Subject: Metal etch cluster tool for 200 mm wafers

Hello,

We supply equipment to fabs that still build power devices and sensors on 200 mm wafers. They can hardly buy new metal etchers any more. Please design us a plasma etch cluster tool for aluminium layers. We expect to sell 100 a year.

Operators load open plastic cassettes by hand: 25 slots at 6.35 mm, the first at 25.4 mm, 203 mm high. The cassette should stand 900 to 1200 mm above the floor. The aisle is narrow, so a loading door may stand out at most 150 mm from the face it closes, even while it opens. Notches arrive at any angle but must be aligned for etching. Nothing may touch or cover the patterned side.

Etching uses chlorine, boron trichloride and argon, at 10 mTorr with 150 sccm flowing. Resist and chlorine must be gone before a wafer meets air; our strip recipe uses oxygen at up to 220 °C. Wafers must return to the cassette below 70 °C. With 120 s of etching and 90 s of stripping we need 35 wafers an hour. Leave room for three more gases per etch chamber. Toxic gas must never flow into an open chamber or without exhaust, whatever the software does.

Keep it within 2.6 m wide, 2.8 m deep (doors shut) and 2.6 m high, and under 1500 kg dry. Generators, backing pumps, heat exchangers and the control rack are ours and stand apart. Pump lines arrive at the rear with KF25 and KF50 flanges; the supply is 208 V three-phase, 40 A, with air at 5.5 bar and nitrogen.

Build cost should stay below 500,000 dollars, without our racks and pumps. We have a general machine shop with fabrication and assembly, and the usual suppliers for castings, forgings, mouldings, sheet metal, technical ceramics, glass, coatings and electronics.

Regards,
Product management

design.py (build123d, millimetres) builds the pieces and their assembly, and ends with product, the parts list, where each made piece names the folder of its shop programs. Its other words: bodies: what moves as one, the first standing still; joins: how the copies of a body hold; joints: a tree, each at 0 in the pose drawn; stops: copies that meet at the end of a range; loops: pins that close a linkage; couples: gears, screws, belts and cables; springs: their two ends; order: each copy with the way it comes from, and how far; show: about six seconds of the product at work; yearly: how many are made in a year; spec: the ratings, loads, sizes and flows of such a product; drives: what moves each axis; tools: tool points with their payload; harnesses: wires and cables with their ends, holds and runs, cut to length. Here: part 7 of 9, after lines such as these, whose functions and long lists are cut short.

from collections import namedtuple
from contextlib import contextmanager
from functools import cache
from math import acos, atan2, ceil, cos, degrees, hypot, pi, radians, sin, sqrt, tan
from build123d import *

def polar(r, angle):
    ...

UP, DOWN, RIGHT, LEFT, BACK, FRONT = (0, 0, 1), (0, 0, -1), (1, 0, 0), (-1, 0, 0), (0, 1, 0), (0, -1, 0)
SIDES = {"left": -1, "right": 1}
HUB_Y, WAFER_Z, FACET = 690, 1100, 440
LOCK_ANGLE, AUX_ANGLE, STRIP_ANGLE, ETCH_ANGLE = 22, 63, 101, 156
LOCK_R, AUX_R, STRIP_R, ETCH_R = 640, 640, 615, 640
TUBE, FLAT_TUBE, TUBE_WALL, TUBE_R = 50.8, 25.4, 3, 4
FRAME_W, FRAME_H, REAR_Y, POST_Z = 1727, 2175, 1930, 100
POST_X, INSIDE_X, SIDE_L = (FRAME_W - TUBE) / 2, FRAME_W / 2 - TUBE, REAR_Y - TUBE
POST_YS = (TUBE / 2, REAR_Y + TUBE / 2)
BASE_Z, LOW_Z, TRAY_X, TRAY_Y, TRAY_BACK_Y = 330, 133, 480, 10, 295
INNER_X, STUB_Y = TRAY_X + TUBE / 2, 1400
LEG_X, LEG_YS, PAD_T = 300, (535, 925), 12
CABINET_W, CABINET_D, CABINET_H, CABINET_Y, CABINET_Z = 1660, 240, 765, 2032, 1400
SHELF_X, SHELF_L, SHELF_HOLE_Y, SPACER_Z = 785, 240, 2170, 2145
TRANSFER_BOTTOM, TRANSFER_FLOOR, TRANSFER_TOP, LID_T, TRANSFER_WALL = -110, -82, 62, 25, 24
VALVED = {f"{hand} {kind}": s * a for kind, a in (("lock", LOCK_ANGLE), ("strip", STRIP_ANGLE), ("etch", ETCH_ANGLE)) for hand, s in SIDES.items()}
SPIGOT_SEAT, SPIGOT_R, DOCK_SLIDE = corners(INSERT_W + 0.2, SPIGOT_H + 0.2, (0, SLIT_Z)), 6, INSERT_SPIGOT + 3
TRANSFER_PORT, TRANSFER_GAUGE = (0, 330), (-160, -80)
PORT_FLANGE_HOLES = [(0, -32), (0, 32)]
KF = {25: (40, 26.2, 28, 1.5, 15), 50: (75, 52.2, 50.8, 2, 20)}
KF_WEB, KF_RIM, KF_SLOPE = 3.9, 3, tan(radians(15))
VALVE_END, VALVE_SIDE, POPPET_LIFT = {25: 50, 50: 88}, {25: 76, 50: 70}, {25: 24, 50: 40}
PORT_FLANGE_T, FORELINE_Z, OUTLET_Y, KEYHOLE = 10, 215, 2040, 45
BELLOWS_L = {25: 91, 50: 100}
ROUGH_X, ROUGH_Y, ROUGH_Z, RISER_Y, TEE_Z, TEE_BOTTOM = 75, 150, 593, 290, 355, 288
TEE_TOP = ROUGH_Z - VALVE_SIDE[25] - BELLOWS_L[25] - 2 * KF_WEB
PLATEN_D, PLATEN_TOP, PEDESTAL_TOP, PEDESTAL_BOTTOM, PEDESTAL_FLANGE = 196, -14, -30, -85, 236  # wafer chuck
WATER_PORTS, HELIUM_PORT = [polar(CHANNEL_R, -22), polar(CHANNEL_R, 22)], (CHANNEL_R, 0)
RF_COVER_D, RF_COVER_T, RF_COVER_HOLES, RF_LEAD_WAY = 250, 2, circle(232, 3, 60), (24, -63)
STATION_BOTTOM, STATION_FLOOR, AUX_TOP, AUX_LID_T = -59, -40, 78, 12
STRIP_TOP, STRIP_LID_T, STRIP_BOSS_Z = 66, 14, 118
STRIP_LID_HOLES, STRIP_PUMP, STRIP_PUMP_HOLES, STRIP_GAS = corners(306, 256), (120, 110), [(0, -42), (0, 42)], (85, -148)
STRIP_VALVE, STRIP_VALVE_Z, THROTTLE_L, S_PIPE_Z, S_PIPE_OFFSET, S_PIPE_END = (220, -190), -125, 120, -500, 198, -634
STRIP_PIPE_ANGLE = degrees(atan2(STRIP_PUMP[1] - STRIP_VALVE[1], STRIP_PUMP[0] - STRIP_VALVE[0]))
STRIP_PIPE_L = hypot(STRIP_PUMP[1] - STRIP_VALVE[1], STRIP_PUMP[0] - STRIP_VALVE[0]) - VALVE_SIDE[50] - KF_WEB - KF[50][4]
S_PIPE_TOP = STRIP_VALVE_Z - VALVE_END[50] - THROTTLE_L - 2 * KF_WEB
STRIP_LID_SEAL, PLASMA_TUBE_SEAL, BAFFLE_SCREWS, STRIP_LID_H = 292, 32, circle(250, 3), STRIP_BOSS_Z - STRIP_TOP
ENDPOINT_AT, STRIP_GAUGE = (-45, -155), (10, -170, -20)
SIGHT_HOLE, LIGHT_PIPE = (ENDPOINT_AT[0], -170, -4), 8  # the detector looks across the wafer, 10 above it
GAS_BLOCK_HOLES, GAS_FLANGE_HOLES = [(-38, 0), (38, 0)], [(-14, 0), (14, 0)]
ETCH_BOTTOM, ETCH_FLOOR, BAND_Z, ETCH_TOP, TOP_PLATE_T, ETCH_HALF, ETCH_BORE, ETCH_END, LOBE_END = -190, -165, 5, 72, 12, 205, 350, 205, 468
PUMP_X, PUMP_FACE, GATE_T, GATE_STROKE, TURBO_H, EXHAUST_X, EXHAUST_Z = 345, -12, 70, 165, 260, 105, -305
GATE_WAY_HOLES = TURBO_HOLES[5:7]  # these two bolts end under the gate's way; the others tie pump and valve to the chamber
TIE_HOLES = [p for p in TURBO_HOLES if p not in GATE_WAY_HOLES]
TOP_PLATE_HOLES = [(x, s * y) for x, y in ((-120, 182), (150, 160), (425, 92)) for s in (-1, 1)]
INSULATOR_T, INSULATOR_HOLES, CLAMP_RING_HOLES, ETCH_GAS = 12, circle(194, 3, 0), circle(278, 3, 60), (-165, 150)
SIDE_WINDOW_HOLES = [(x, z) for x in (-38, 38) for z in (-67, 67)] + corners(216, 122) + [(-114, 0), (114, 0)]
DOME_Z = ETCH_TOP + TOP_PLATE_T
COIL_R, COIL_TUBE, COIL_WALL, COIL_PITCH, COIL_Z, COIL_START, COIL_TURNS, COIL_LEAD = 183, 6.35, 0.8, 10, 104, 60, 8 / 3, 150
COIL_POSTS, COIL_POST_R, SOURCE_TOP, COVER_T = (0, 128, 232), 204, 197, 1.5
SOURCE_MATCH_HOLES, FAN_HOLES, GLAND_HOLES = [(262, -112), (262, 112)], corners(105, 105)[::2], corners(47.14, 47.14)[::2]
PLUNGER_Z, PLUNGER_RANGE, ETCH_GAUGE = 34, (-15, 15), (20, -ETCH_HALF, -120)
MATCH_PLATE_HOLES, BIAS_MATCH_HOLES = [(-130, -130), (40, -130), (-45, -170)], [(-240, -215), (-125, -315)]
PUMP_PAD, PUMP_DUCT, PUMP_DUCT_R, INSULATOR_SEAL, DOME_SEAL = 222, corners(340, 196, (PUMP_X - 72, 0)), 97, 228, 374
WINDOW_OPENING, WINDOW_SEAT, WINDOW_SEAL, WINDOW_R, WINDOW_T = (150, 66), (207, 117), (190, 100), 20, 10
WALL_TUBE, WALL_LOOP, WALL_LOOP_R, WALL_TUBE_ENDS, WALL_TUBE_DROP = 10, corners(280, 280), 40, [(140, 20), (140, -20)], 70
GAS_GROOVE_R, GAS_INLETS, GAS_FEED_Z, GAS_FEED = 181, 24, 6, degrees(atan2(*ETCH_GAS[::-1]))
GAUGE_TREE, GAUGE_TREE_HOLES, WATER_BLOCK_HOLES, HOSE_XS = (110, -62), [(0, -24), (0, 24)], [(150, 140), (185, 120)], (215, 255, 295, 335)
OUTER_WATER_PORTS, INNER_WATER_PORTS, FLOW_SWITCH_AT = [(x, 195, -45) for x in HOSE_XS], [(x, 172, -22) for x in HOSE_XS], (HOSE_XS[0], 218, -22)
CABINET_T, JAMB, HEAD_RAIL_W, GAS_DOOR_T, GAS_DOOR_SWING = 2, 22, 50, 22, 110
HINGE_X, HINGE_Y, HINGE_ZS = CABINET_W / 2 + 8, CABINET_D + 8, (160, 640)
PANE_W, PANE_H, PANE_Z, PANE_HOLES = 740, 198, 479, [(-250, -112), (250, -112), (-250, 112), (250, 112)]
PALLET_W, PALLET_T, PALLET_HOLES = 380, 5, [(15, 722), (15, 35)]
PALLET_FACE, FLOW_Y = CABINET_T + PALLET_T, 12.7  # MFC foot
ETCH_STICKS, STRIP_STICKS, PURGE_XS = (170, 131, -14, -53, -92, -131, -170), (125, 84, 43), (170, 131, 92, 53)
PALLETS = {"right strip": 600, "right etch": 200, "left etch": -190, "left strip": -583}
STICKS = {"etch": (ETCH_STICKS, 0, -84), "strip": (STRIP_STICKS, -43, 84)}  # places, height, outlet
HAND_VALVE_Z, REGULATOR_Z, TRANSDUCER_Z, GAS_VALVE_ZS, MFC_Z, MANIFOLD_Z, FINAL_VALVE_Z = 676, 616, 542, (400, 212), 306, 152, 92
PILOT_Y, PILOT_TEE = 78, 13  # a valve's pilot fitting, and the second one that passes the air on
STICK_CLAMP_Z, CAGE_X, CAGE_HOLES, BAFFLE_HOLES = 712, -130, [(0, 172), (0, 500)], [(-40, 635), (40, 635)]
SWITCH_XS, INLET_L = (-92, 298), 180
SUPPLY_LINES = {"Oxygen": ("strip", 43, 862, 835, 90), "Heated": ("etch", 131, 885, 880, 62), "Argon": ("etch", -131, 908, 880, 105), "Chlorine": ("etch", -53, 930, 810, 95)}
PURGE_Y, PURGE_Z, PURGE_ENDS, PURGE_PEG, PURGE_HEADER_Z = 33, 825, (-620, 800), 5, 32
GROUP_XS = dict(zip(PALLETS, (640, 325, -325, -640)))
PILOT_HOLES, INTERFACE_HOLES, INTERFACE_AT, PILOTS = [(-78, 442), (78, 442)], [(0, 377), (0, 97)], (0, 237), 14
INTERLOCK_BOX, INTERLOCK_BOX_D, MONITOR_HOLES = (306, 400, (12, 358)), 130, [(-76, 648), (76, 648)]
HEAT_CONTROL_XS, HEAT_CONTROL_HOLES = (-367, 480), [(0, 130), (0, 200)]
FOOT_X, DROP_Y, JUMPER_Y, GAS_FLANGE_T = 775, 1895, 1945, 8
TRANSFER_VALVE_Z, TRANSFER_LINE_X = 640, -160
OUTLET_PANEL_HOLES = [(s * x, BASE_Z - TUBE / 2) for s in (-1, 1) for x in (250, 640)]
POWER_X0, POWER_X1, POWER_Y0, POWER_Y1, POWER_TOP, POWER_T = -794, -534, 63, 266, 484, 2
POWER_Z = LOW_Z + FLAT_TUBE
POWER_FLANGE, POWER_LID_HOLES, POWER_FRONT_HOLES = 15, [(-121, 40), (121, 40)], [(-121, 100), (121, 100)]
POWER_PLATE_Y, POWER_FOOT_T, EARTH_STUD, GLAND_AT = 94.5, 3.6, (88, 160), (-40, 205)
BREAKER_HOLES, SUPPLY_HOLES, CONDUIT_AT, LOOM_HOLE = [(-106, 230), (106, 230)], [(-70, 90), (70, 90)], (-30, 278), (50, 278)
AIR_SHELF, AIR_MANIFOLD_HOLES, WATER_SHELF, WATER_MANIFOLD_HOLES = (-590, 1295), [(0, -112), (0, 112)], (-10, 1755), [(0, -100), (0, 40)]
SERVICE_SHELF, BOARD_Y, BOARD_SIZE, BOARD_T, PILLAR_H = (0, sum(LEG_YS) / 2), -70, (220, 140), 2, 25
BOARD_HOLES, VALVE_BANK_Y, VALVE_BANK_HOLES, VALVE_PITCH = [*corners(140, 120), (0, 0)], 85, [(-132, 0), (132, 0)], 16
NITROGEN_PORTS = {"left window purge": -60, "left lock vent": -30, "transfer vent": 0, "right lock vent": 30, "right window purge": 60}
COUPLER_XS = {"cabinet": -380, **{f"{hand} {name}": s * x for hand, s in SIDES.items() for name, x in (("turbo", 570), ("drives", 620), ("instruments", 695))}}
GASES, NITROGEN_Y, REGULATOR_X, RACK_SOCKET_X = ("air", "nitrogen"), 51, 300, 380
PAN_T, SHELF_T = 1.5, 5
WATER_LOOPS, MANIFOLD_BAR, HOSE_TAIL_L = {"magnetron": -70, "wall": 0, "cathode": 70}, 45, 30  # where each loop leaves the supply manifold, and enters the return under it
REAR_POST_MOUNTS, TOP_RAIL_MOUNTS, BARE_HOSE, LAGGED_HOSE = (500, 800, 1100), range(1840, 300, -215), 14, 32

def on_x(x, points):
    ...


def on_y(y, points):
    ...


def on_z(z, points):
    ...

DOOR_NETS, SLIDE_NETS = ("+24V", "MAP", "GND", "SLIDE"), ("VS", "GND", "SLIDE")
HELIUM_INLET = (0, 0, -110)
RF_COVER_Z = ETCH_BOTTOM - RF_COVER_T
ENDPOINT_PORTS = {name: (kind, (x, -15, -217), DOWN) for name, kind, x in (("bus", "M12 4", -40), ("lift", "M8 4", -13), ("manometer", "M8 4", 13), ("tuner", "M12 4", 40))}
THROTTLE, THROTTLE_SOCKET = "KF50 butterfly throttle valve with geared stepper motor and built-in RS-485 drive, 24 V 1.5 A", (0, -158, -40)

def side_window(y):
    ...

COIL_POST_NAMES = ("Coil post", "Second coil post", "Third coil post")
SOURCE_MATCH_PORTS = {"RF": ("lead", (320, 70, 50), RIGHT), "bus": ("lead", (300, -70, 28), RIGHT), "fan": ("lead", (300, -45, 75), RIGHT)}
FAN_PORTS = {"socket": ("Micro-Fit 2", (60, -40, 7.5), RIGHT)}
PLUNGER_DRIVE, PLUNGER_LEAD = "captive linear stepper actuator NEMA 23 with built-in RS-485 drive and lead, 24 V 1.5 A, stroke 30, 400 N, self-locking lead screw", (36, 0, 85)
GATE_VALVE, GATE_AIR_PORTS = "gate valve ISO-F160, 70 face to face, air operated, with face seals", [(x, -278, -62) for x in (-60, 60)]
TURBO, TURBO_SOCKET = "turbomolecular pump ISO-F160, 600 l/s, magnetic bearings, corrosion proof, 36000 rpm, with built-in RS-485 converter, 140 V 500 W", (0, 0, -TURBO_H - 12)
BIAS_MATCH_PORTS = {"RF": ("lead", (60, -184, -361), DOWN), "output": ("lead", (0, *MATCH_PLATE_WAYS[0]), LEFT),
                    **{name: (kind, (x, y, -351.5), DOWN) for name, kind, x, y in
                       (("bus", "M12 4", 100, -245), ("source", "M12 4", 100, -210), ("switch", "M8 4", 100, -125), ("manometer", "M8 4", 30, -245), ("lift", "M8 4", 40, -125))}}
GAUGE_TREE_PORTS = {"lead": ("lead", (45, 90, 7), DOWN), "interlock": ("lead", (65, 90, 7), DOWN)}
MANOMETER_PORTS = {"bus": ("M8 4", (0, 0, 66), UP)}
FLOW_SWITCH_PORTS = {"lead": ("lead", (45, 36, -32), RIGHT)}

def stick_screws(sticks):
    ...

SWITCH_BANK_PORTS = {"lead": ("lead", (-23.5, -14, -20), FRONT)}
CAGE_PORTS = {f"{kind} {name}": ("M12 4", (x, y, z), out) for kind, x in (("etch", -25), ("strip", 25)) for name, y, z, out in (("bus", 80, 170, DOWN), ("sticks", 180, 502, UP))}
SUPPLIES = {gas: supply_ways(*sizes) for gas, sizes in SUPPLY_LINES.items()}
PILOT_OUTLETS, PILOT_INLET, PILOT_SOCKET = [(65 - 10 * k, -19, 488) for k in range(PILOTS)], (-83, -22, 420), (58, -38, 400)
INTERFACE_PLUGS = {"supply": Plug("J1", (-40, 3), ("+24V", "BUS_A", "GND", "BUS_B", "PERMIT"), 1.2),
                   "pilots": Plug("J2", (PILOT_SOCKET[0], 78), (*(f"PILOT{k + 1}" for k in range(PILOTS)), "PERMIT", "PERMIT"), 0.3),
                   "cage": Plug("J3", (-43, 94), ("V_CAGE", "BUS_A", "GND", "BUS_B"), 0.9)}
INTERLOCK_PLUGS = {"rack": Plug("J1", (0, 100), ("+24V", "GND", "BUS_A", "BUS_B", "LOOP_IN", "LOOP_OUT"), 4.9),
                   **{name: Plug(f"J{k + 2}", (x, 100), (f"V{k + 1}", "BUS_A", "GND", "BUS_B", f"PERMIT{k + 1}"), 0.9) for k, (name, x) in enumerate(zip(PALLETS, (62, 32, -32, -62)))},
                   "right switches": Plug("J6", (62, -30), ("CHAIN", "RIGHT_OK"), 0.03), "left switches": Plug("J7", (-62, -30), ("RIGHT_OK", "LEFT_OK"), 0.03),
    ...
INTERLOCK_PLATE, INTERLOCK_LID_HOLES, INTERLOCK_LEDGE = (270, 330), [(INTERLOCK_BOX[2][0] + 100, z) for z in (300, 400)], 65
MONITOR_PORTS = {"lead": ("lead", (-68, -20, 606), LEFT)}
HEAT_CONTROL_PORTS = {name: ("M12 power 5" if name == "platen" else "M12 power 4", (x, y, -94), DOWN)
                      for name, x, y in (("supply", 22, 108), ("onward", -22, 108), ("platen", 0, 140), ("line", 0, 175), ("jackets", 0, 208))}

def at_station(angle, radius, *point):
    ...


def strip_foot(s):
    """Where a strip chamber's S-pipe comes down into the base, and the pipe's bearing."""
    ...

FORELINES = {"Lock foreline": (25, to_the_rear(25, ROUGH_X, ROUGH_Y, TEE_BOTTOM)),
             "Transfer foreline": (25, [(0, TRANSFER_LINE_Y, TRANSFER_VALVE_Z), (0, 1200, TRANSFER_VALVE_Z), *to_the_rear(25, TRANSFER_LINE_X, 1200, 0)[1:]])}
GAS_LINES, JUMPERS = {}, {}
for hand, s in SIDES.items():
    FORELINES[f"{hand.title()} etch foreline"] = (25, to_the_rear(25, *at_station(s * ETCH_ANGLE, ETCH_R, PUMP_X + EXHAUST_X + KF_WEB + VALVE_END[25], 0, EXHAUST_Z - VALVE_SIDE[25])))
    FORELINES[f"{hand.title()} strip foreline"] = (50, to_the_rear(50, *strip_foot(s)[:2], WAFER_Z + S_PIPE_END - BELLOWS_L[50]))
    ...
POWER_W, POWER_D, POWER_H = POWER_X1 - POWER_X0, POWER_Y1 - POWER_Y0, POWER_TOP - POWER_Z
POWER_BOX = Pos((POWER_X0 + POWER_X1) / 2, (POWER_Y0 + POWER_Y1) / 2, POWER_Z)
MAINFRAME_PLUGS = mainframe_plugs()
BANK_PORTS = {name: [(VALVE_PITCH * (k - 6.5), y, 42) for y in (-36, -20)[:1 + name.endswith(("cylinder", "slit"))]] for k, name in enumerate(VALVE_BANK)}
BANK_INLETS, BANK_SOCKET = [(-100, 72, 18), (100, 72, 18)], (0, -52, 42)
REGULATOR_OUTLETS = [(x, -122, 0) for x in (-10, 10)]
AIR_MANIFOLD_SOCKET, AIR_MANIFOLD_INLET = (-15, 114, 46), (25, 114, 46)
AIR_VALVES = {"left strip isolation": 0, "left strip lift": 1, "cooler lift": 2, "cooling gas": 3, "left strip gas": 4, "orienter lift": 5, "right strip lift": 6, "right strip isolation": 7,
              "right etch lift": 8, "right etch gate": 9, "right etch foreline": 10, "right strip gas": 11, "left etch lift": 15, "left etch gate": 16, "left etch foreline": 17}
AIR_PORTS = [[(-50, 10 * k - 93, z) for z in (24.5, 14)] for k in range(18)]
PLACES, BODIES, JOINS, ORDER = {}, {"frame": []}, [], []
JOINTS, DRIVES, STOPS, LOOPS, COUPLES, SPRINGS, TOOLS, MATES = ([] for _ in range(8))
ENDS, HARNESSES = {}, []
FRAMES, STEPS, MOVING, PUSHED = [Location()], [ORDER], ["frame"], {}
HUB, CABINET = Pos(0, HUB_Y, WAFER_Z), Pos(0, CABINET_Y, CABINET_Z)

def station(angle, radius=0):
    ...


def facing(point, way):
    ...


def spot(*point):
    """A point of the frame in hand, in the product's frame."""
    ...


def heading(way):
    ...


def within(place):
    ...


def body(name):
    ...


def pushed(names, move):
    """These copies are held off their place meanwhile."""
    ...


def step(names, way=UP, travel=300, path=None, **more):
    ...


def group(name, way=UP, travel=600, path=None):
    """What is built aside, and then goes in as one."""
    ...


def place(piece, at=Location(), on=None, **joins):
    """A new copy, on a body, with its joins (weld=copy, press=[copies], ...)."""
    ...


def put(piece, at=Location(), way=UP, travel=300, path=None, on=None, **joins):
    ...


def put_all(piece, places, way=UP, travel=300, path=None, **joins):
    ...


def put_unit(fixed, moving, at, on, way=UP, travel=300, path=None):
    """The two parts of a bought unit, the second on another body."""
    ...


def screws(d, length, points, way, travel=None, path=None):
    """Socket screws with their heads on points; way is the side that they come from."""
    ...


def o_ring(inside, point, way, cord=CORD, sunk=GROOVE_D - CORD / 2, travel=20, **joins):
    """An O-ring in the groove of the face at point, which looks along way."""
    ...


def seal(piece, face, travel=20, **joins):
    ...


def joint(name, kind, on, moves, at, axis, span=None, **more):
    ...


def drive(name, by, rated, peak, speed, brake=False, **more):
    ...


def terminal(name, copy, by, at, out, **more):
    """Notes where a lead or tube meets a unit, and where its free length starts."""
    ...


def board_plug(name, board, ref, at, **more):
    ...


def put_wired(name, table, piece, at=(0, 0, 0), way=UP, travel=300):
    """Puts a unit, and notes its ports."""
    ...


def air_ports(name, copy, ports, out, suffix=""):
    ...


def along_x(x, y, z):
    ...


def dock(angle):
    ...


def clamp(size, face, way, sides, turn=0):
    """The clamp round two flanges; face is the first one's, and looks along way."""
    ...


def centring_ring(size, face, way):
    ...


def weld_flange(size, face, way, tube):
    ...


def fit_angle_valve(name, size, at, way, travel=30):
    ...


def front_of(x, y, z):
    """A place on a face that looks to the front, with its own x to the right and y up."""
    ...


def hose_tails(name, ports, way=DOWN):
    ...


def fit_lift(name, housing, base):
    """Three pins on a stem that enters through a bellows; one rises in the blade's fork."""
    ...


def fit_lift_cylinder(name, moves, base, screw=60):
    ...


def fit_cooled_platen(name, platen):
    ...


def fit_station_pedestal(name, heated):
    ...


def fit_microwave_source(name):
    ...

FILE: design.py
def fit_strip_exhaust(name, s):
    """Elbow, isolation valve, throttle and S-pipe. Gives the bellows at its foot."""
    with within(Pos(*STRIP_PUMP, STATION_BOTTOM)):
        with group(f"{name} elbow", DOWN, 200):
            port = put("Strip port flange", Rot(0, 0, 45))
            with within(Rot(0, 0, STRIP_PIPE_ANGLE)):
                stub = put("Strip pump stub", Pos(0, 0, -PORT_FLANGE_T) * Rot(180, 0, 0), DOWN, weld=port)
                with within(Pos(-STRIP_PIPE_L, 0, STRIP_VALVE_Z - STATION_BOTTOM)):
                    first = weld_flange(50, (-KF[50][4], 0, 0), LEFT, put("Strip pump tube", Rot(0, 90, 0), LEFT, weld=stub))
            o_ring(57, (0, 0, 0), UP)
        with within(Rot(0, 0, 45)):
            screws(6, 20, on_z(-PORT_FLANGE_T, STRIP_PUMP_HOLES), DOWN)
    with within(Pos(*STRIP_VALVE, STRIP_VALVE_Z) * Rot(0, 0, STRIP_PIPE_ANGLE)):
        face = (VALVE_SIDE[50] + KF_WEB, 0, 0)
        centring_ring(50, face, LEFT)
        valve = fit_angle_valve(f"{name} isolation", 50, Location(), LEFT)
        clamp(50, face, LEFT, [first, valve])
    with within(Pos(*STRIP_VALVE)):
        level = STRIP_VALVE_Z - VALVE_END[50]
        centring_ring(50, (0, 0, level), DOWN)
        middle = (0, 0, level - KF_WEB - THROTTLE_L / 2)
        throttle = put_unit("Throttle valve", "Throttle vane", middle, f"{name} vane", DOWN, 30)
        clamp(50, (0, 0, level), DOWN, [valve, throttle[0]], 90)
        joint(f"{name} throttle", "hinge", "frame", f"{name} vane", middle, BACK, (0, 90))
        drive(f"{name} throttle", throttle, 1.5, 2.5, 90)
        terminal(f"{name} throttle", throttle[0], "M12 4", Vector(middle) + THROTTLE_SOCKET, DOWN)
        centring_ring(50, (0, 0, S_PIPE_TOP + KF_WEB), DOWN)
        with group(f"{name} S-pipe", DOWN, 30), within(Rot(0, 0, strip_foot(s)[2] - s * STRIP_ANGLE + 90)):
            tube = put("Strip S-pipe")
            upper = weld_flange(50, (0, 0, S_PIPE_TOP), UP, tube)
            lower = put("KF50 bellows", (S_PIPE_OFFSET, 0, S_PIPE_END - BELLOWS_L[50]), DOWN, 20, weld=tube)
        clamp(50, (0, 0, S_PIPE_TOP), UP, [throttle[0], upper], 90)
    return lower


def fit_strip_chamber(hand, s):
    name = f"{hand} strip"
    with within(station(s * STRIP_ANGLE, STRIP_R)), group(f"{name} chamber", path=[(DOCK_SLIDE, 0, 0), (0, 0, 1800)]):
        put("Large sealing plug", facing(SIGHT_HOLE, BACK), FRONT, 20, press=put("Strip body"))
        fit_station_pedestal(name, True)
        put_wired(f"{name} endpoint", ENDPOINT_PORTS, "Endpoint detector", (*ENDPOINT_AT, STATION_BOTTOM), DOWN)
        put_wired(f"{name} manometer", MANOMETER_PORTS, "Manometer", facing(STRIP_GAUGE, FRONT), FRONT)
        o_ring(STRIP_LID_SEAL, (0, 0, STRIP_TOP), UP)
        o_ring(7, (*STRIP_GAS, STRIP_TOP), UP)
        with group(f"{name} lid", UP, 100):
            put("Strip lid", (0, 0, STRIP_TOP))
            put("Gas baffle", (0, 0, STRIP_TOP), DOWN)
            screws(4, 12, on_z(STRIP_TOP - 4, BAFFLE_SCREWS), DOWN)
        screws(6, 25, on_z(STRIP_TOP + STRIP_LID_T, STRIP_LID_HOLES), UP)
        outlet = fit_strip_exhaust(name, s)
        fit_microwave_source(name)
    dock(s * STRIP_ANGLE)
    return outlet


def fit_plasma_source(name):
    """Top plate with throttle, dome, coil, match and cover."""
    plunger = f"{name} plunger"
    with group(f"{name} top plate", UP, 150):
        plate = put("Etch top plate", (0, 0, ETCH_TOP))
        with within(Rot(0, 0, GAS_FEED)):
            put("Sealing plug", facing((258, 0, ETCH_TOP + GAS_FEED_Z), RIGHT), RIGHT, 20, press=plate)
        with within(Pos(PUMP_X, 0, DOME_Z)):
            o_ring(12, (0, 0, 0), UP, 2.5, 1.65, press=plate)
            unit = put_unit("Plunger drive", "Plunger stem", Location(), plunger, UP, 80)
            screws(4, 12, on_z(5, GLAND_HOLES), UP)
            terminal(f"{name} throttle", unit[0], "lead", PLUNGER_LEAD, RIGHT)
        put("Throttle plunger", (PUMP_X, 0, PLUNGER_Z), DOWN, 30, on=plunger)
    screws(6, 16, on_z(DOME_Z - 6.5, TOP_PLATE_HOLES), UP, 25)
    joint(f"{name} throttle", "slide", "frame", plunger, (PUMP_X, 0, DOME_Z), UP, PLUNGER_RANGE)
    STOPS.extend({"joint": f"{name} throttle", "at": end, "between": unit} for end in PLUNGER_RANGE)
    drive(f"{name} throttle", unit, 400, 600, 20, True)
    o_ring(DOME_SEAL, (0, 0, DOME_Z), UP)
    put("Dome", (0, 0, DOME_Z))
    match = put_wired(f"{name} source", SOURCE_MATCH_PORTS, "Source match", (0, 0, DOME_Z))
    screws(4, 12, on_z(DOME_Z + 4, SOURCE_MATCH_HOLES), UP)
    put("Source coil", (0, 0, COIL_Z), path=[(-1, 0, 0), (0, 0, 150)], solder=match)
    for post, angle in zip(COIL_POST_NAMES, COIL_POSTS):
        with within(Rot(0, 0, angle)):
            put(post, (COIL_POST_R, 0, DOME_Z), path=[(7, 0, 0), (0, 0, 150)])
    with group(f"{name} cover", UP, 200):
        middle = Pos(0, 0, (DOME_Z + SOURCE_TOP - COVER_T) / 2)
        half = put("Source skirt", middle)
        put("Source roof", (0, 0, SOURCE_TOP), weld=[half, put("Source skirt", middle * Rot(180, 0, 0), FRONT, weld=half)])
        put_wired(f"{name} fan", FAN_PORTS, "Source fan", (0, 0, SOURCE_TOP))
        screws(4, 12, on_z(SOURCE_TOP - COVER_T, FAN_HOLES), DOWN)
    screws(5, 120, on_z(SOURCE_TOP, [polar(COIL_POST_R, a) for a in COIL_POSTS]), UP)


def fit_pump_stack(name):
    """Gate valve, turbo pump and foreline valve. Gives the last."""
    with within(Pos(PUMP_X, 0, PUMP_FACE)):
        gate = put_unit("Gate valve", "Gate", Location(), f"{name} gate plate", DOWN)
        turbo = put_unit("Turbo pump", "Turbo rotor", (0, 0, -GATE_T), f"{name} rotor", DOWN)
        screws(10, 100, on_z(-GATE_T - 16, TIE_HOLES), DOWN)
        screws(10, 30, on_z(-GATE_T - 16, GATE_WAY_HOLES), DOWN)
        air_ports(f"{name} gate", gate[0], GATE_AIR_PORTS, DOWN)
        terminal(f"{name} turbo", turbo[0], "M23 12", Vector(TURBO_SOCKET) - (0, 0, GATE_T), DOWN)
        joint(f"{name} gate", "slide", "frame", f"{name} gate plate", (0, 0, -GATE_T / 2), FRONT, (0, GATE_STROKE))
        joint(f"{name} turbo", "hinge", "frame", f"{name} rotor", (0, 0, -GATE_T - 200), UP)
    STOPS.extend({"joint": f"{name} gate", "at": end, "between": gate} for end in (0, GATE_STROKE))
    drive(f"{name} gate", gate, 700, 880, 100)
    drive(f"{name} turbo", turbo, 0.12, 0.2, 216000)
    face = (PUMP_X + EXHAUST_X, 0, EXHAUST_Z)
    centring_ring(25, face, RIGHT)
    valve = fit_angle_valve(f"{name} foreline", 25, Plane((face[0] + KF_WEB + VALVE_END[25], 0, EXHAUST_Z), x_dir=DOWN, z_dir=RIGHT).location, RIGHT)
    clamp(25, face, RIGHT, [turbo[0], valve])
    return valve


def fit_etch_chamber(hand, s):
    name = f"{hand} etch"
    with within(station(s * ETCH_ANGLE, ETCH_R)), group(f"{name} chamber", path=[(DOCK_SLIDE, 0, 0), (0, 0, 1700)]):
        wall = put("Wall tube", (0, 0, ETCH_BOTTOM), DOWN, press=put("Etch body"))
        for k, end in enumerate(on_z(ETCH_BOTTOM - WALL_TUBE_DROP, WALL_TUBE_ENDS), 3):
            terminal(f"{name} water {k}", wall, "fitting", end, DOWN)
        o_ring(INSULATOR_SEAL, (0, 0, ETCH_FLOOR), UP)
        with group(f"{name} cathode", UP, 400):
            put("Cathode")
            fit_lift(name, "Cathode lift housing", ETCH_BOTTOM)
            chuck = fit_cooled_platen(name, "Electrostatic chuck")
            put_wired(name, {"helium": ("fitting", HELIUM_INLET, DOWN)}, "Helium stem", (*HELIUM_PORT, PEDESTAL_BOTTOM), DOWN, 60)
            o_ring(216, (0, 0, PEDESTAL_BOTTOM), DOWN)
            put("Cathode insulator", (0, 0, ETCH_FLOOR), DOWN)
            heads = on_z(PEDESTAL_BOTTOM - INSULATOR_T, INSULATOR_HOLES)
            terminal(f"{name} cathode", screws(6, 25, heads, DOWN)[2], "ring M6", heads[2], (*polar(1, 15), 0), row=DOWN)
        put("Insulator clamp ring", (0, 0, ETCH_FLOOR))
        screws(6, 30, on_z(ETCH_FLOOR + 20, CLAMP_RING_HOLES), UP)
        ring = put("Focus ring", (0, 0, PEDESTAL_TOP), rests=f"Cathode-{len(PLACES['Cathode'])}")
        seal("Side window seal", side_window(ETCH_HALF - WINDOW_T))
        with within(side_window(ETCH_HALF).location):
            put("Side window", (0, 0, -WINDOW_T))
            put("Side window frame")
            screws(4, 12, on_z(4, SIDE_WINDOW_HOLES), UP, 18)
        seal("Etch body seal", Plane.XY.offset(ETCH_TOP))
        o_ring(7, (*ETCH_GAS, ETCH_TOP), UP)
        fit_plasma_source(name)
        put("Match plate", (ETCH_END, 0, 0), RIGHT)
        screws(6, 16, on_x(ETCH_END + 3, MATCH_PLATE_HOLES), RIGHT)
        with within(Pos(ETCH_END, *GAUGE_TREE)):
            put_wired(f"{name} pressure switch", GAUGE_TREE_PORTS, "Gauge tree", way=BACK)
            screws(5, 16, on_x(8, GAUGE_TREE_HOLES), RIGHT)
        outlet = fit_pump_stack(name)
        put_wired(f"{name} bias", BIAS_MATCH_PORTS, "Bias match", (ETCH_END + 3, 0, 0), FRONT)
        screws(6, 16, on_x(ETCH_END, BIAS_MATCH_HOLES), LEFT)
        put_wired(f"{name} manometer", MANOMETER_PORTS, "Manometer", facing(ETCH_GAUGE, FRONT), FRONT, 30)
        with within(Pos(0, 0, ETCH_BOTTOM)):
            put_wired(f"{name} block", {k: ("fitting", port, FRONT) for k, port in enumerate(INNER_WATER_PORTS, 1)}, "Water block", way=DOWN)
            screws(8, 25, on_z(-12, WATER_BLOCK_HOLES), DOWN, 60)
            hose_tails(f"{name} tail", OUTER_WATER_PORTS)
            put_wired(f"{hand} flow", FLOW_SWITCH_PORTS, "Flow switch", FLOW_SWITCH_AT, BACK)
        put("RF cover", (0, 0, RF_COVER_Z), DOWN, 30)
        screws(4, 10, on_z(RF_COVER_Z, RF_COVER_HOLES), DOWN)
        fit_lift_cylinder(name, f"{name} pins", RF_COVER_Z, 65)
        if s < 0:
            MATES.append([chuck, "wafer chuck 200", spot(0, 0, PLATEN_TOP), list(UP)])
            MATES.append([ring, "wafer pocket 200", spot(0, 0, PLATEN_TOP - 0.5), list(UP)])
    dock(s * ETCH_ANGLE)
    return outlet


def low_valves(kind):
    """A pallet's final valve and purge valves."""
    return STICKS[kind][2], *PURGE_XS * (kind == "etch")


def fit_pallet(name):
    """Gives the inlet sticks by their places, and the purge stick."""
    kind = name.split()[1]
    sticks, drop, _ = STICKS[kind]
    fed = [stick for on, stick, *_ in SUPPLY_LINES.values() if on == kind]
    with within(Pos(PALLETS[name], PALLET_FACE, 0)):
        with group(f"{name} pallet", path=[(0, 8, 0), (0, 0, 12), (0, 0, 900)]):
            plate = put(f"{kind.title()} pallet")
            with within(Pos(0, FLOW_Y, drop)), group(f"{name} sticks", BACK):
                manifold = put(f"{kind.title()} valve manifold", (0, 0, MANIFOLD_Z))
                controllers = put_all("Flow controller", [(x, 0, MFC_Z) for x in sticks], UP, 20)
                inlets = [place("Gas inlet stick" if x in fed else "Spare gas stick", (x, 0, TRANSDUCER_Z)) for x in sticks]
                step(inlets, UP, 20)
                for k, (x, controller, inlet) in enumerate(zip(sticks, controllers, inlets), 1):
                    terminal(f"{name} transducer {k}", inlet, "pluggable 3.81 4", (x, 102, TRANSDUCER_Z - 20), DOWN, row=BACK, keyed="label")
                    terminal(f"{name} controller {k}", controller, "pluggable 3.81 4", (x, 100, MFC_Z), BACK, row=UP, keyed="label")
                    for port, copy, z in (("inlet", controller, GAS_VALVE_ZS[0]), ("tee", controller, GAS_VALVE_ZS[0] - PILOT_TEE), ("outlet", manifold, GAS_VALVE_ZS[1])):
                        terminal(f"{name} {port} {k}", copy, "fitting", (x, PILOT_Y, z), BACK)
                for k, x in enumerate(low_valves(kind), 1):
                    terminal(f"{name} valve {k}", manifold, "fitting", (x, PILOT_Y, FINAL_VALVE_Z), BACK)
            put(f"{kind.title()} stick clamp", (0, 0, STICK_CLAMP_Z + drop), BACK)
            screws(4, 25, [(x, 21, z + drop) for x in stick_screws(sticks) for z in (MANIFOLD_Z + 7, STICK_CLAMP_Z)], BACK, 150)
            purge = put(f"{kind.title()} purge stick", way=BACK, press=plate, weld=manifold)
        screws(6, 8, on_y(-PALLET_FACE, PALLET_HOLES), FRONT)
        if kind == "strip":
            with within(Pos(CAGE_X, 0, 0)):
                put_wired(f"{name.split()[0]} cage", CAGE_PORTS, "Card cage", way=BACK)
                put("Exhaust baffle", way=BACK)
                screws(4, 8, on_y(3, CAGE_HOLES), BACK, 250)
                screws(4, 6, on_y(CABINET_T, BAFFLE_HOLES), BACK, 250)
    return dict(zip(sticks, inlets), purge=purge)


def fit_board(name, plugs, piece, at, plate):
    """The track is pushed into the plate, and the board snaps into it."""
    with within(front_of(at[0], -5, at[1])):
        board = put(piece, (0, 0, PILLAR_H), UP, 50, snap=put("Board track", travel=50, press=plate))
        for port, plug in plugs.items():
            board_plug(f"{name} {port}", board, plug.ref, (*plug.at, PILLAR_H + BOARD_T + (18 if plug.amps > 3 else 10)), **({"exit": UP} if port == "pilots" else {"fitted_in_place": True}))


def fit_controls(shell):
    """What the cabinet carries on its back, facing the chambers."""
    for name, x in GROUP_XS.items():
        with within(Pos(x, 0, 0)):
            plate = put("Control plate", way=FRONT, weld=shell)
            with within(Pos(0, -5, 0)):
                pilots = put("Pilot manifold", way=FRONT)
                terminal(f"{name} coils", pilots, "IDC 16", PILOT_SOCKET, FRONT, row=RIGHT, exit=DOWN)
                terminal(f"{name} pilot inlet", pilots, "fitting", PILOT_INLET, LEFT)
                for k, port in enumerate(PILOT_OUTLETS, 1):
                    terminal(f"{name} pilot {k}", pilots, "fitting", port, UP)
            screws(4, 12, on_y(-13, PILOT_HOLES), FRONT)
            fit_board(f"{name} interface", INTERFACE_PLUGS, "Interface board", INTERFACE_AT, plate)
            put("Interface cover", (0, -5, 0), FRONT)
            screws(4, 6, on_y(-5 - CABINET_T, INTERFACE_HOLES), FRONT)
    plate = put("Interlock plate", way=FRONT, weld=shell)
    put("Interlock box", way=FRONT, weld=shell)
    fit_board("interlock", INTERLOCK_PLUGS, "Interlock board", INTERLOCK_BOX[2], plate)


def fit_cabinet_door(hand, s, side, rail):
    leaf, name = f"{hand} cabinet leaf", f"{hand} cabinet door"
    middle = Pos(s * CABINET_W / 4, CABINET_D, 0)
    with group(leaf, BACK):
        with body(leaf), within(middle):
            door = put("Cabinet door")
            put("Door stiffener", (0, GAS_DOOR_T - CABINET_T, 197), FRONT, weld=door)
            put("Door handle", (-s * 370, GAS_DOOR_T, 300), BACK, weld=door)
        for z in HINGE_ZS:
            hinge = put_unit("Hinge frame leaf", "Hinge door leaf", Pos(s * HINGE_X, HINGE_Y, z) * Rot(0, 90 - 90 * s, 0), leaf, (s, 0, 0))
            JOINS.extend([[hinge[0], side, "weld"], [hinge[1], door, "weld"]])
        with body(leaf), within(middle):
            put("Door pane", (0, GAS_DOOR_T - CABINET_T, PANE_Z), FRONT)
            screws(4, 8, [(x, GAS_DOOR_T - CABINET_T - 5, PANE_Z + z) for x, z in PANE_HOLES], FRONT)
    joint(name, "hinge", "frame", leaf, (s * HINGE_X, HINGE_Y, HINGE_ZS[1]), (0, 0, -s), (0, GAS_DOOR_SWING), holds_by=hinge)
    STOPS.extend([{"joint": name, "at": 0, "between": [door, rail]}, {"joint": name, "at": GAS_DOOR_SWING, "between": hinge}])


def fit_gas_cabinet():
    half = CABINET_W / 2 - CABINET_T
    with within(CABINET):
        with group("gas cabinet", path=[(0, 0, 5), (0, 500, 0)]):
            shell = put("Cabinet shell")
            sides = [put("Cabinet side", (s * (half + CABINET_T / 2), 0, 0), (s, 0, 0), weld=shell) for s in (-1, 1)]
            jambs = [put("Cabinet jamb", (s * (half - JAMB / 2), CABINET_D - JAMB / 2, JAMB), weld=side) for s, side in zip((-1, 1), sides)]
            rail = put("Cabinet head rail", along_x(-half, CABINET_D - HEAD_RAIL_W / 2, CABINET_H - JAMB / 2), weld=sides + jambs)
            fit_controls(shell)
            inlets = {name: fit_pallet(name) for name in PALLETS}
            put_wired("monitor", MONITOR_PORTS, "Exhaust monitor", way=FRONT)
            screws(4, 10, on_y(-3, MONITOR_HOLES), FRONT)
            for hand, switches, controller in zip(SIDES, SWITCH_XS, HEAT_CONTROL_XS):
                put_wired(f"{hand} switches", SWITCH_BANK_PORTS, "Switch bank", (switches, CABINET_D - HEAD_RAIL_W / 2 - 5, CABINET_H - JAMB), DOWN, 10)
                put_wired(f"{hand} heat", HEAT_CONTROL_PORTS, "Heat controller", (controller, 0, 0), DOWN)
            screws(4, 8, [(at + x, y, CABINET_T) for at in HEAT_CONTROL_XS for x, y in HEAT_CONTROL_HOLES], UP)
        screws(10, 25, [(s * SHELF_X, CABINET_T, SPACER_Z - CABINET_Z) for s in (-1, 1)], BACK)
        screws(10, 25, [(s * SHELF_X, SHELF_HOLE_Y - CABINET_Y, CABINET_T) for s in (-1, 1)], UP)
        with within(Pos(0, PALLET_FACE + PURGE_Y, PURGE_Z)):
            line = put("Nitrogen supply line", weld=[sticks["purge"] for sticks in inlets.values()])
            for x, way in zip(PURGE_ENDS, (LEFT, RIGHT)):
                put("Capped gland", facing((x, 0, 0), way), way, weld=line)
        for gas, (kind, stick, z, end, y) in SUPPLY_LINES.items():
            with group(f"{gas.lower()} supply", UP, 200):
                line = put(f"{gas} supply line", SUPPLIES[gas][0][0], weld=inlets[f"left {kind}"][stick])
                put(f"{gas} supply branch", SUPPLIES[gas][1][0], FRONT, 20, weld=[line, inlets[f"right {kind}"][stick]])
                put("Capped gland", facing((end, y, z), RIGHT), RIGHT, weld=line)
            if gas == "Heated":
                terminal("supply jacket", wrap("Supply jacket", (0, 0, 0), UP, line), "lead", (CABINET_W / 2 + 4, y, z - 12), DOWN)
    return sides, rail


def fit_covers(sides, rail):
    """What goes on once the wiring behind it is done."""
    with within(POWER_BOX):
        put("Power box cover", travel=400)
        screws(4, 6, on_z(POWER_H, POWER_LID_HOLES), UP)
        screws(4, 6, on_y(-POWER_D / 2, POWER_FRONT_HOLES), FRONT)
    with within(CABINET):
        put("Interlock lid", (0, -INTERLOCK_BOX_D, 0), FRONT)
        put("Lid grip", (0, -INTERLOCK_BOX_D - CABINET_T, 0), FRONT)
        screws(4, 10, on_y(-INTERLOCK_BOX_D - CABINET_T - 5, INTERLOCK_LID_HOLES), FRONT, 20)
        for (hand, s), side in zip(SIDES.items(), sides):
            fit_cabinet_door(hand, s, side, rail)


def wrap(piece, start, way, line):
    """A soft jacket, which its straps press round the tube."""
    copy = place(piece, facing(start, way), press=line)
    step([copy], in_place="wound")
    return copy

def fit_base_units(m):
    put("Base side panel", (-POST_X - 18, TRAY_BACK_Y + TUBE / 2, POWER_Z), LEFT, weld=m["side", -1])
    with within(Pos(*SERVICE_SHELF, BASE_Z - TUBE_R)):
        put("Service shelf", weld=[m[y] for y in LEG_YS])
        with within(Pos(0, BOARD_Y, 0)):
            board = put("Mainframe board", (0, 0, PILLAR_H), snap=put_all("Board pillar", on_z(0, BOARD_HOLES)))
            for name, plug in MAINFRAME_PLUGS.items():
                board_plug(f"{name} plug", board, plug.ref, (*plug.at, PILLAR_H + BOARD_T + (18 if plug.amps > 1 else 10)))
        with within(Pos(0, VALVE_BANK_Y, 0)):
            bank = put("Valve bank")
            screws(5, 12, on_z(8, VALVE_BANK_HOLES), UP)
            terminal("valve bank", bank, "M12 4", BANK_SOCKET, UP)
            for name, ports in BANK_PORTS.items():
                air_ports(name, bank, ports, UP, " feed")
            for name, x in NITROGEN_PORTS.items():
                terminal(f"{name} feed", bank, "fitting", (x, NITROGEN_Y, 42), UP)
            for name, port in zip(GASES, BANK_INLETS):
                terminal(f"{name} inlet", bank, "fitting", port, BACK)
    with within(POWER_BOX):
        floor = put("Tray floor", weld=[m["low side", -1], m["low inner", -1]])
        with group("power box"):
            box = put("Power box", weld=floor)
            put("Power plate", (0, POWER_PLATE_Y, 0), DOWN, 400, weld=box)
        with within(Pos(0, POWER_PLATE_Y, 0)):
            put("Power supply", path=[(0, -5, 0), (0, 0, 400)])
            put("Breaker rail", way=FRONT)
            screws(4, 8, on_y(-POWER_FOOT_T, BREAKER_HOLES + SUPPLY_HOLES), FRONT)
            put("Earth stud", facing(*on_y(0, [EARTH_STUD]), FRONT), FRONT, 20)
        put("Conduit elbow", (POWER_W / 2, *CONDUIT_AT), RIGHT)
        put("Conduit nut", facing((POWER_W / 2 - POWER_T, *CONDUIT_AT), LEFT), LEFT, 15)
        for piece, at in (("Loom grommet", LOOM_HOLE), ("Cable bush", GLAND_AT)):
            put(piece, facing((POWER_W / 2, *at), RIGHT), RIGHT, 20, snap=box)
    with within(Pos(*AIR_SHELF, BASE_Z - TUBE)):
        put("Air shelf", (0, 0, -SHELF_T), path=[(-50, 0, 0), (0, 0, 400)], weld=m["inner", -1])
        manifold = put("Air manifold")
        terminal("air manifold", manifold, "M12 4", AIR_MANIFOLD_SOCKET, BACK)
        terminal("manifold inlet", manifold, "fitting", AIR_MANIFOLD_INLET, BACK)
        for name, k in AIR_VALVES.items():
            air_ports(name, manifold, AIR_PORTS[k], LEFT, " feed")
        screws(5, 12, on_z(8, AIR_MANIFOLD_HOLES), UP)
    with within(Pos(*WATER_SHELF, BASE_Z - TUBE)):
        put("Water shelf", (0, 0, -SHELF_T), path=[(0, -50, 0), (0, 0, 400)], weld=m["rear"])
        for level, way in enumerate(("return", "supply")):
            tails = {f"{hand} {loop}": ("fitting", (s * (MANIFOLD_BAR / 2 + HOSE_TAIL_L), y, MANIFOLD_BAR / 2), (s, 0, 0)) for hand, s in SIDES.items() for loop, y in WATER_LOOPS.items()}
            put_wired(way, tails, "Water manifold", (0, 0, level * MANIFOLD_BAR))
        screws(5, 100, on_z(2 * MANIFOLD_BAR, WATER_MANIFOLD_HOLES), UP)
    post = m["posts", 1][0]
    put("Cable duct", (POST_X, 0, 1490), FRONT, glue=post)
    put("Cable duct", Pos(FRAME_W / 2, TUBE / 2, 1700) * Rot(0, 0, 90), RIGHT, glue=post)
    put_all("Panel catch", [(POST_X, 0, z) for z in (430, 850, 1340)], FRONT, weld=post)


def lay_gas_lines():
    lines = {}
    for name, points in GAS_LINES.items():
        with group(f"{name} gas line", path=[(0, -25, 0), (0, 0, 700)]):
            line = lines[name] = put(f"{name.capitalize()} gas line", points[0])
            end = (*points[-1][:2], points[-1][2] + GAS_FLANGE_T)
            put("Gas flange", Pos(*end) * Rot(0, 0, VALVED[name] - 90), weld=line)
            o_ring(7, end, UP)
            piece, r, top = *(("Thick jacket", 21) if "etch" in name else ("Thin jacket", 12)), Vector(points[1]) - (0, 0, 20)
            drop = wrap(piece, top, DOWN, line)
            terminal(f"{name} jacket", drop, "lead", top + (0, r, -25), BACK)
            if "etch" in name:
                terminal(f"{name} jacket top", drop, "Mini-Fit 2", top + (0, r, -110), BACK)
                terminal(f"{name} jacket foot", drop, "Mini-Fit 2", top + (0, -r, -880), FRONT)
                terminal(f"{name} formed jacket", wrap(f"{name.split()[0].title()} formed jacket", points[0], UP, line), "lead", Vector(points[4]) + (0, r, -170), BACK)
    return lines


def connect_gas_lines(lines):
    for name, points in GAS_LINES.items():
        with within(Pos(*points[-1]) * Rot(0, 0, VALVED[name] - 90)):
            screws(4, 16, on_z(0, GAS_FLANGE_HOLES), DOWN, path=[(0, 0, -120), (0, -20, 0)] if "strip" in name else None)
        with group(f"{name} jumper", path=[(0, 0, -65 if "etch" in name else -22), (0, 400, 0)]):
            put("Gas gland", JUMPERS[name][0], weld=put(f"{name.capitalize()} jumper", JUMPERS[name][0], weld=lines[name]))


def foreline_mouth(name):
    """The face that a foreline is clamped to, and the way that this looks."""
    size, points = FORELINES[name]
    way = (Vector(points[1]) - points[0]).normalized()
    return tuple(Vector(points[0]) - way * (KF[size][4] + KF_WEB)), tuple(way)


def lay_foreline(name):
    """Welded and cleaned on the bench; it comes out again once its clamps and the outlet panel are off."""
    size, points = FORELINES[name]
    face, way = foreline_mouth(name)
    outlet = (points[-1][0], OUTLET_Y, FORELINE_Z)
    with group(name.lower(), path=[(0, -2100, 0)] if "Lock" in name else [(8 if outlet[0] < 0 else -8, 0, 0), (0, -130, 0), (0, 0, 700)]):
        tube = put(name, points[0])
        flanges = weld_flange(size, Vector(face) + Vector(way) * KF_WEB, tuple(-v for v in way), tube), weld_flange(size, outlet, BACK, tube)
    MATES.append([flanges[1], f"KF{size} flange", spot(*outlet), list(BACK)])
    return tube, *flanges


def slip_in(piece, at, way):
    """Between two flanges that are held apart."""
    return put(piece, at, path=[tuple(3 * v for v in way), (100 if at.position.X > 0 else -100, 0, 0)])


def connect_foreline(name, line, above):
    size = FORELINES[name][0]
    face, way = foreline_mouth(name)
    with pushed(line, tuple(8 * v for v in way)):
        slip_in(f"KF{size} ring", facing(face, way), way)
    clamp(size, face, way, [above, line[1]], 180 if size == 50 else 90)


def fit_bellows(size, face, above, turn=0):
    centring_ring(size, face, DOWN)
    bellows = put(f"KF{size} bellows", (*face[:2], face[2] - KF_WEB - BELLOWS_L[size]), DOWN, 10)
    clamp(size, face, DOWN, [above, bellows], turn)
    return bellows


def fit_lock_roughing(risers):
    """Two valves and bellows, and the tee that joins them. Gives its outlet flange."""
    bellows = []
    for (hand, s), riser in zip(SIDES.items(), risers):
        face = (s * ROUGH_X, ROUGH_Y + VALVE_END[25] + KF_WEB, ROUGH_Z)
        centring_ring(25, face, FRONT)
        valve = fit_angle_valve(f"{hand} lock roughing", 25, Plane((s * ROUGH_X, ROUGH_Y, ROUGH_Z), x_dir=DOWN, z_dir=FRONT).location, FRONT)
        clamp(25, face, FRONT, [riser, valve])
        bellows.append(fit_bellows(25, (s * ROUGH_X, ROUGH_Y, ROUGH_Z - VALVE_SIDE[25]), valve, 180))
        centring_ring(25, (s * ROUGH_X, ROUGH_Y, TEE_TOP + KF_WEB), DOWN)
    with group("roughing tee", path=[(0, 0, -3), (0, -100, 0)]):
        tee = put("Roughing tee", (ROUGH_X, ROUGH_Y, TEE_Z))
        branch = put("Roughing branch", (ROUGH_X, ROUGH_Y, TEE_Z), LEFT, weld=tee)
        tops = [weld_flange(25, (s * ROUGH_X, ROUGH_Y, TEE_TOP), UP, tube) for s, tube in ((-1, branch), (1, tee))]
        outlet = weld_flange(25, (ROUGH_X, ROUGH_Y, TEE_BOTTOM), DOWN, tee)
    for s, pair in zip((-1, 1), zip(bellows, tops)):
        clamp(25, (s * ROUGH_X, ROUGH_Y, TEE_TOP), UP, list(pair), 90 - 90 * s)
    return outlet


RISER_FOOT = (TRANSFER_PORT[0], HUB_Y + TRANSFER_PORT[1], TRANSFER_VALVE_Z + VALVE_END[25] + KF_WEB)


def fit_transfer_riser():
    x, y, z = *RISER_FOOT[:2], WAFER_Z + TRANSFER_BOTTOM
    with group("transfer riser", DOWN, 50):
        port = put("Port flange", Pos(x, y, z) * Rot(0, 0, 90))
        flange = weld_flange(25, RISER_FOOT, DOWN, put("Transfer riser", (x, y, RISER_FOOT[2] + KF[25][4]), DOWN, weld=port))
        o_ring(30, (x, y, z), UP)
    screws(6, 20, [(x + v, y + u, z - PORT_FLANGE_T) for u, v in PORT_FLANGE_HOLES], DOWN)
    return flange


def fit_transfer_roughing(riser):
    centring_ring(25, RISER_FOOT, DOWN)
    valve = fit_angle_valve("transfer roughing", 25, Plane((*RISER_FOOT[:2], TRANSFER_VALVE_Z), x_dir=BACK, z_dir=DOWN).location, DOWN)
    clamp(25, RISER_FOOT, DOWN, [riser, valve])
    return valve


def fit_vacuum_lines(lines, transfer, locks, strips, etches):
    """Six forelines to the rear, where the lines to the dry pumps are clamped on."""
    above = {"Lock foreline": fit_lock_roughing(locks), "Transfer foreline": fit_transfer_roughing(transfer)}
    for hand, strip, etch in zip(SIDES, strips, etches):
        above.update({f"{hand.title()} etch foreline": etch, f"{hand.title()} strip foreline": strip})
    for name, copy in above.items():
        connect_foreline(name, lines[name], copy)
    put("Outlet panel", (0, REAR_Y + TUBE, 0), path=[(0, 0, -KEYHOLE), (0, 300, 0)])
    screws(5, 10, on_y(REAR_Y + TUBE + 3, OUTLET_PANEL_HOLES), BACK)
    for name, s in zip(GASES, (-1, 1)):
        with within(Pos(s * REGULATOR_X, REAR_Y + TUBE, FORELINE_Z)):
            regulator = put("Supply regulator", way=FRONT, travel=80)
            for k, port in enumerate(REGULATOR_OUTLETS, 1):
                terminal(f"{name} outlet {k}", regulator, "fitting", port, FRONT)
    with within(Pos(RACK_SOCKET_X, REAR_Y + TUBE, FORELINE_Z)):
        terminal("rack", put("Rack socket", way=FRONT, travel=80), "M12 5", (0, -22, 0), FRONT)
    for name, x in COUPLER_XS.items():
        with within(Pos(x, REAR_Y + TUBE, FORELINE_Z)):
            terminal(f"{name} coupler", put("Panel coupler", path=[(0, -140, 0), (0, 0, 300)]), "M23 12", (0, -22, 0), FRONT, keyed="coded insert", fitted_in_place=True)


def local(*points):
    """Points of the product's frame, in the frame in hand."""
    return [tuple((FRAMES[-1].inverse() * Pos(*p)).position) for p in points]


def hank(x, y, z, w, h, turns, pitch):
    """Spare length, coiled and hung from its top."""
    return [(x + w / 2 * sin(k * pi / 3), y + pitch * k / 6, z - (h / 2 + k) * (1 - cos(k * pi / 3))) for k in range(6 * turns + 1)]


# ---------------------------------------------------------------- Harnesses
PHASES, BEFORE_COVERS = ("L1", "L2", "L3"), "@right strip jumper"


@contextmanager
def harness(name, **more):
    HARNESSES.append({"name": name, **more, "ends": {}, "holds": {}, "runs": [], "wires": [], "cables": []})
    yield
    for run in HARNESSES[-1]["runs"]:
        run.update({"cover": "ties"} if run.pop("leads") > 2 else {})
    HARNESSES[-1] = {key: value for key, value in HARNESSES[-1].items() if value}


def hold(name, at, along, **by):
    """A tie, clip, adhesive mount or loose breakout; along is the way that the leads run through it."""
    HARNESSES[-1]["holds"][name] = {**by, "at": spot(*at), "along": heading(Vector(along).normalized())}
    return name


def rail_tie(s, y, along, d=8, face=UP):
    """A tie for a bundle of that size, through the holes in a face of an inner rail."""
    return hold(f"rail {s * INNER_X:.0f} {y}", Vector(s * INNER_X, y, BASE_Z - TUBE / 2) + Vector(face) * (TUBE + d + 1) / 2, along, tie=f"Inner rail-{(3 + s) // 2}")


def beam_tie(rear, x, along, d=8):
    return hold(f"beam {x}", (x, LEG_YS[rear] + (rear - 0.5) * (TUBE + d + 1), BASE_Z - TUBE / 2), along, tie=f"Cross beam-{1 + rear}")


def pipe_tie(copy, size, at, side, d):
    """A tie round an upright vacuum pipe and a lead that rises on that side of it."""
    return hold(copy.lower(), Vector(at) + Vector(side).normalized() * (KF[size][2] + d + 1) / 2, UP, tie=copy)


def foreline_tie(hand, z, side, d):
    name = f"{hand.title()} etch foreline"
    return pipe_tie(f"{name}-1", 25, (*FORELINES[name][1][0][:2], z), side, d)


def s_pipe_tie(s, side):
    return pipe_tie(f"Strip S-pipe-{(3 + s) // 2}", 50, at_station(s * STRIP_ANGLE, STRIP_R, *STRIP_VALVE, S_PIPE_TOP - 70), side, 4)


def lay(*way, length=None, **dress):
    """Adds the runs along ends, holds and points that the harness hasn't yet, each cut to a fair curve unless its length is given."""
    loom, holds = HARNESSES[-1], HARNESSES[-1]["holds"]

    def leaves(name, onward):
        if name in holds:
            return Vector(holds[name]["at"]), Vector(holds[name]["along"]) * onward
        end, at, out = ENDS[name]
        return at, out * (onward if "along" in end else 1)

    loom["ends"].update({name: ENDS[name][0] for name in (way[0], way[-1]) if name not in holds})
    stops = [k for k, item in enumerate(way) if isinstance(item, str)]
    for i, j in zip(stops, stops[1:]):
        if laid := [run for run in loom["runs"] if (run["via"][0], run["via"][-1]) == (way[i], way[j])]:
            laid[0]["leads"] += 1
            continue
        (start, out), (end, back) = leaves(way[i], 1), leaves(way[j], -1)
        points = [[round(v) for v in spot(*p)] for p in way[i + 1:j]]
        curve = Edge.make_spline([start, *map(Vector, points), end], [out, -back])
        cut = 5 * ceil(curve.length / 5) if curve.length > (end - start).length + 2 else round(curve.length) + 1
        loom["runs"].append({"via": [way[i], length or cut, *points, way[j]], "leads": 1, **dress})


def tube(d, colour, *way):
    lay(*way)
    HARNESSES[-1]["cables"].append({"kind": f"PU hose {d}x{2.5 if d < 6 else d - 2} {colour}", "d": d, "from": way[0], "to": way[-1]})


def feed(name, colour, *way):
    """The tube from its valve to a port: 6 mm to the doors, the slits and for nitrogen, otherwise 4."""
    tube(6 if "door" in name or "slit" in name or name in NITROGEN_PORTS else 4, colour, f"{name} feed", *way, name)


def cable(kind, nets, amps, *way, first=1, pins=(1, 2, 3, 4, 5, 6)):
    """Its cores start at pin first of one end, and go to those pins of the other."""
    lay(*way)
    colours = ("brown", "blue", "black") if len(nets) <= 3 else ("brown", "white", "blue", "black", "grey", "pink")
    cores = [[net, str(first + k), str(pins[k]), "green-yellow" if net == "PE" else colours[k], amps if net.startswith(("+", "V", "G", *PHASES)) else 0.01] for k, net in enumerate(nets)]
    HARNESSES[-1]["cables"].append({"kind": f"{len(nets)}x{kind}", "from": way[0], "to": way[-1], "cores": cores})


def coax(kind, d, amps, *way):
    lay(*way)
    HARNESSES[-1]["cables"].append({"kind": kind, "d": d, "from": way[0], "to": way[-1], "amps": amps})


def mount(name, at, along, on):
    """An adhesive cable mount."""
    return hold(name, at, along, by="glue", on=on)


def pan_mounts(along, d, *places):
    return [mount(f"pan {x} {y}", (x, y, LOW_Z + PAN_T + d / 2 + 1), along, "Drip pan-1") for x, y in places]


def rail_mount(s, y, face, along, d):
    """For a lead that passes up or down a side of an inner rail."""
    return mount(f"rail side {y}", Vector(s * INNER_X, y, BASE_Z - TUBE / 2) + Vector(face) * (TUBE + d + 1) / 2, along, f"Inner rail-{(3 + s) // 2}")


def post_mounts(s, face, d):
    """Up a face of a rear post."""
    return [mount(f"post {s * POST_X:.0f} {z}", Vector(s * POST_X, POST_YS[1], z) + Vector(face) * (TUBE + d + 1) / 2, UP, f"Rear post-{(3 + s) // 2}") for z in REAR_POST_MOUNTS]


def mirrored(s, *points):
    return [(s * x, y, z) for x, y, z in points]


def bus(tag, volts=24):
    return [f"+{volts}V_{tag}", f"{tag}_A", f"GND_{tag}", f"{tag}_B"]


def lead(name, *way):
    """The cable from the mainframe board to a unit."""
    _, _, nets, amps = MAINFRAME_PLUGS[name]
    kind = "0.75 screened cable" if amps > 1 else "0.25 screened cable" if amps > 0.1 or "gauge" in name else "0.14 robot cable" if name.endswith("door") else "0.25 cable"
    if name.endswith("door"):
        nets = [here if here == there else f"{here}>{there}" for here, there in zip(nets, DOOR_NETS)]
    cable(kind, nets, amps, f"{name} plug", *way, name, **({"pins": (1, 3, 4)} if "gauge" in name else {}))


def serve_slit(name, colour, *way):
    lead(f"{name} slit", *way)
    for side in "AB":
        feed(f"{name} slit {side}", colour, *way)
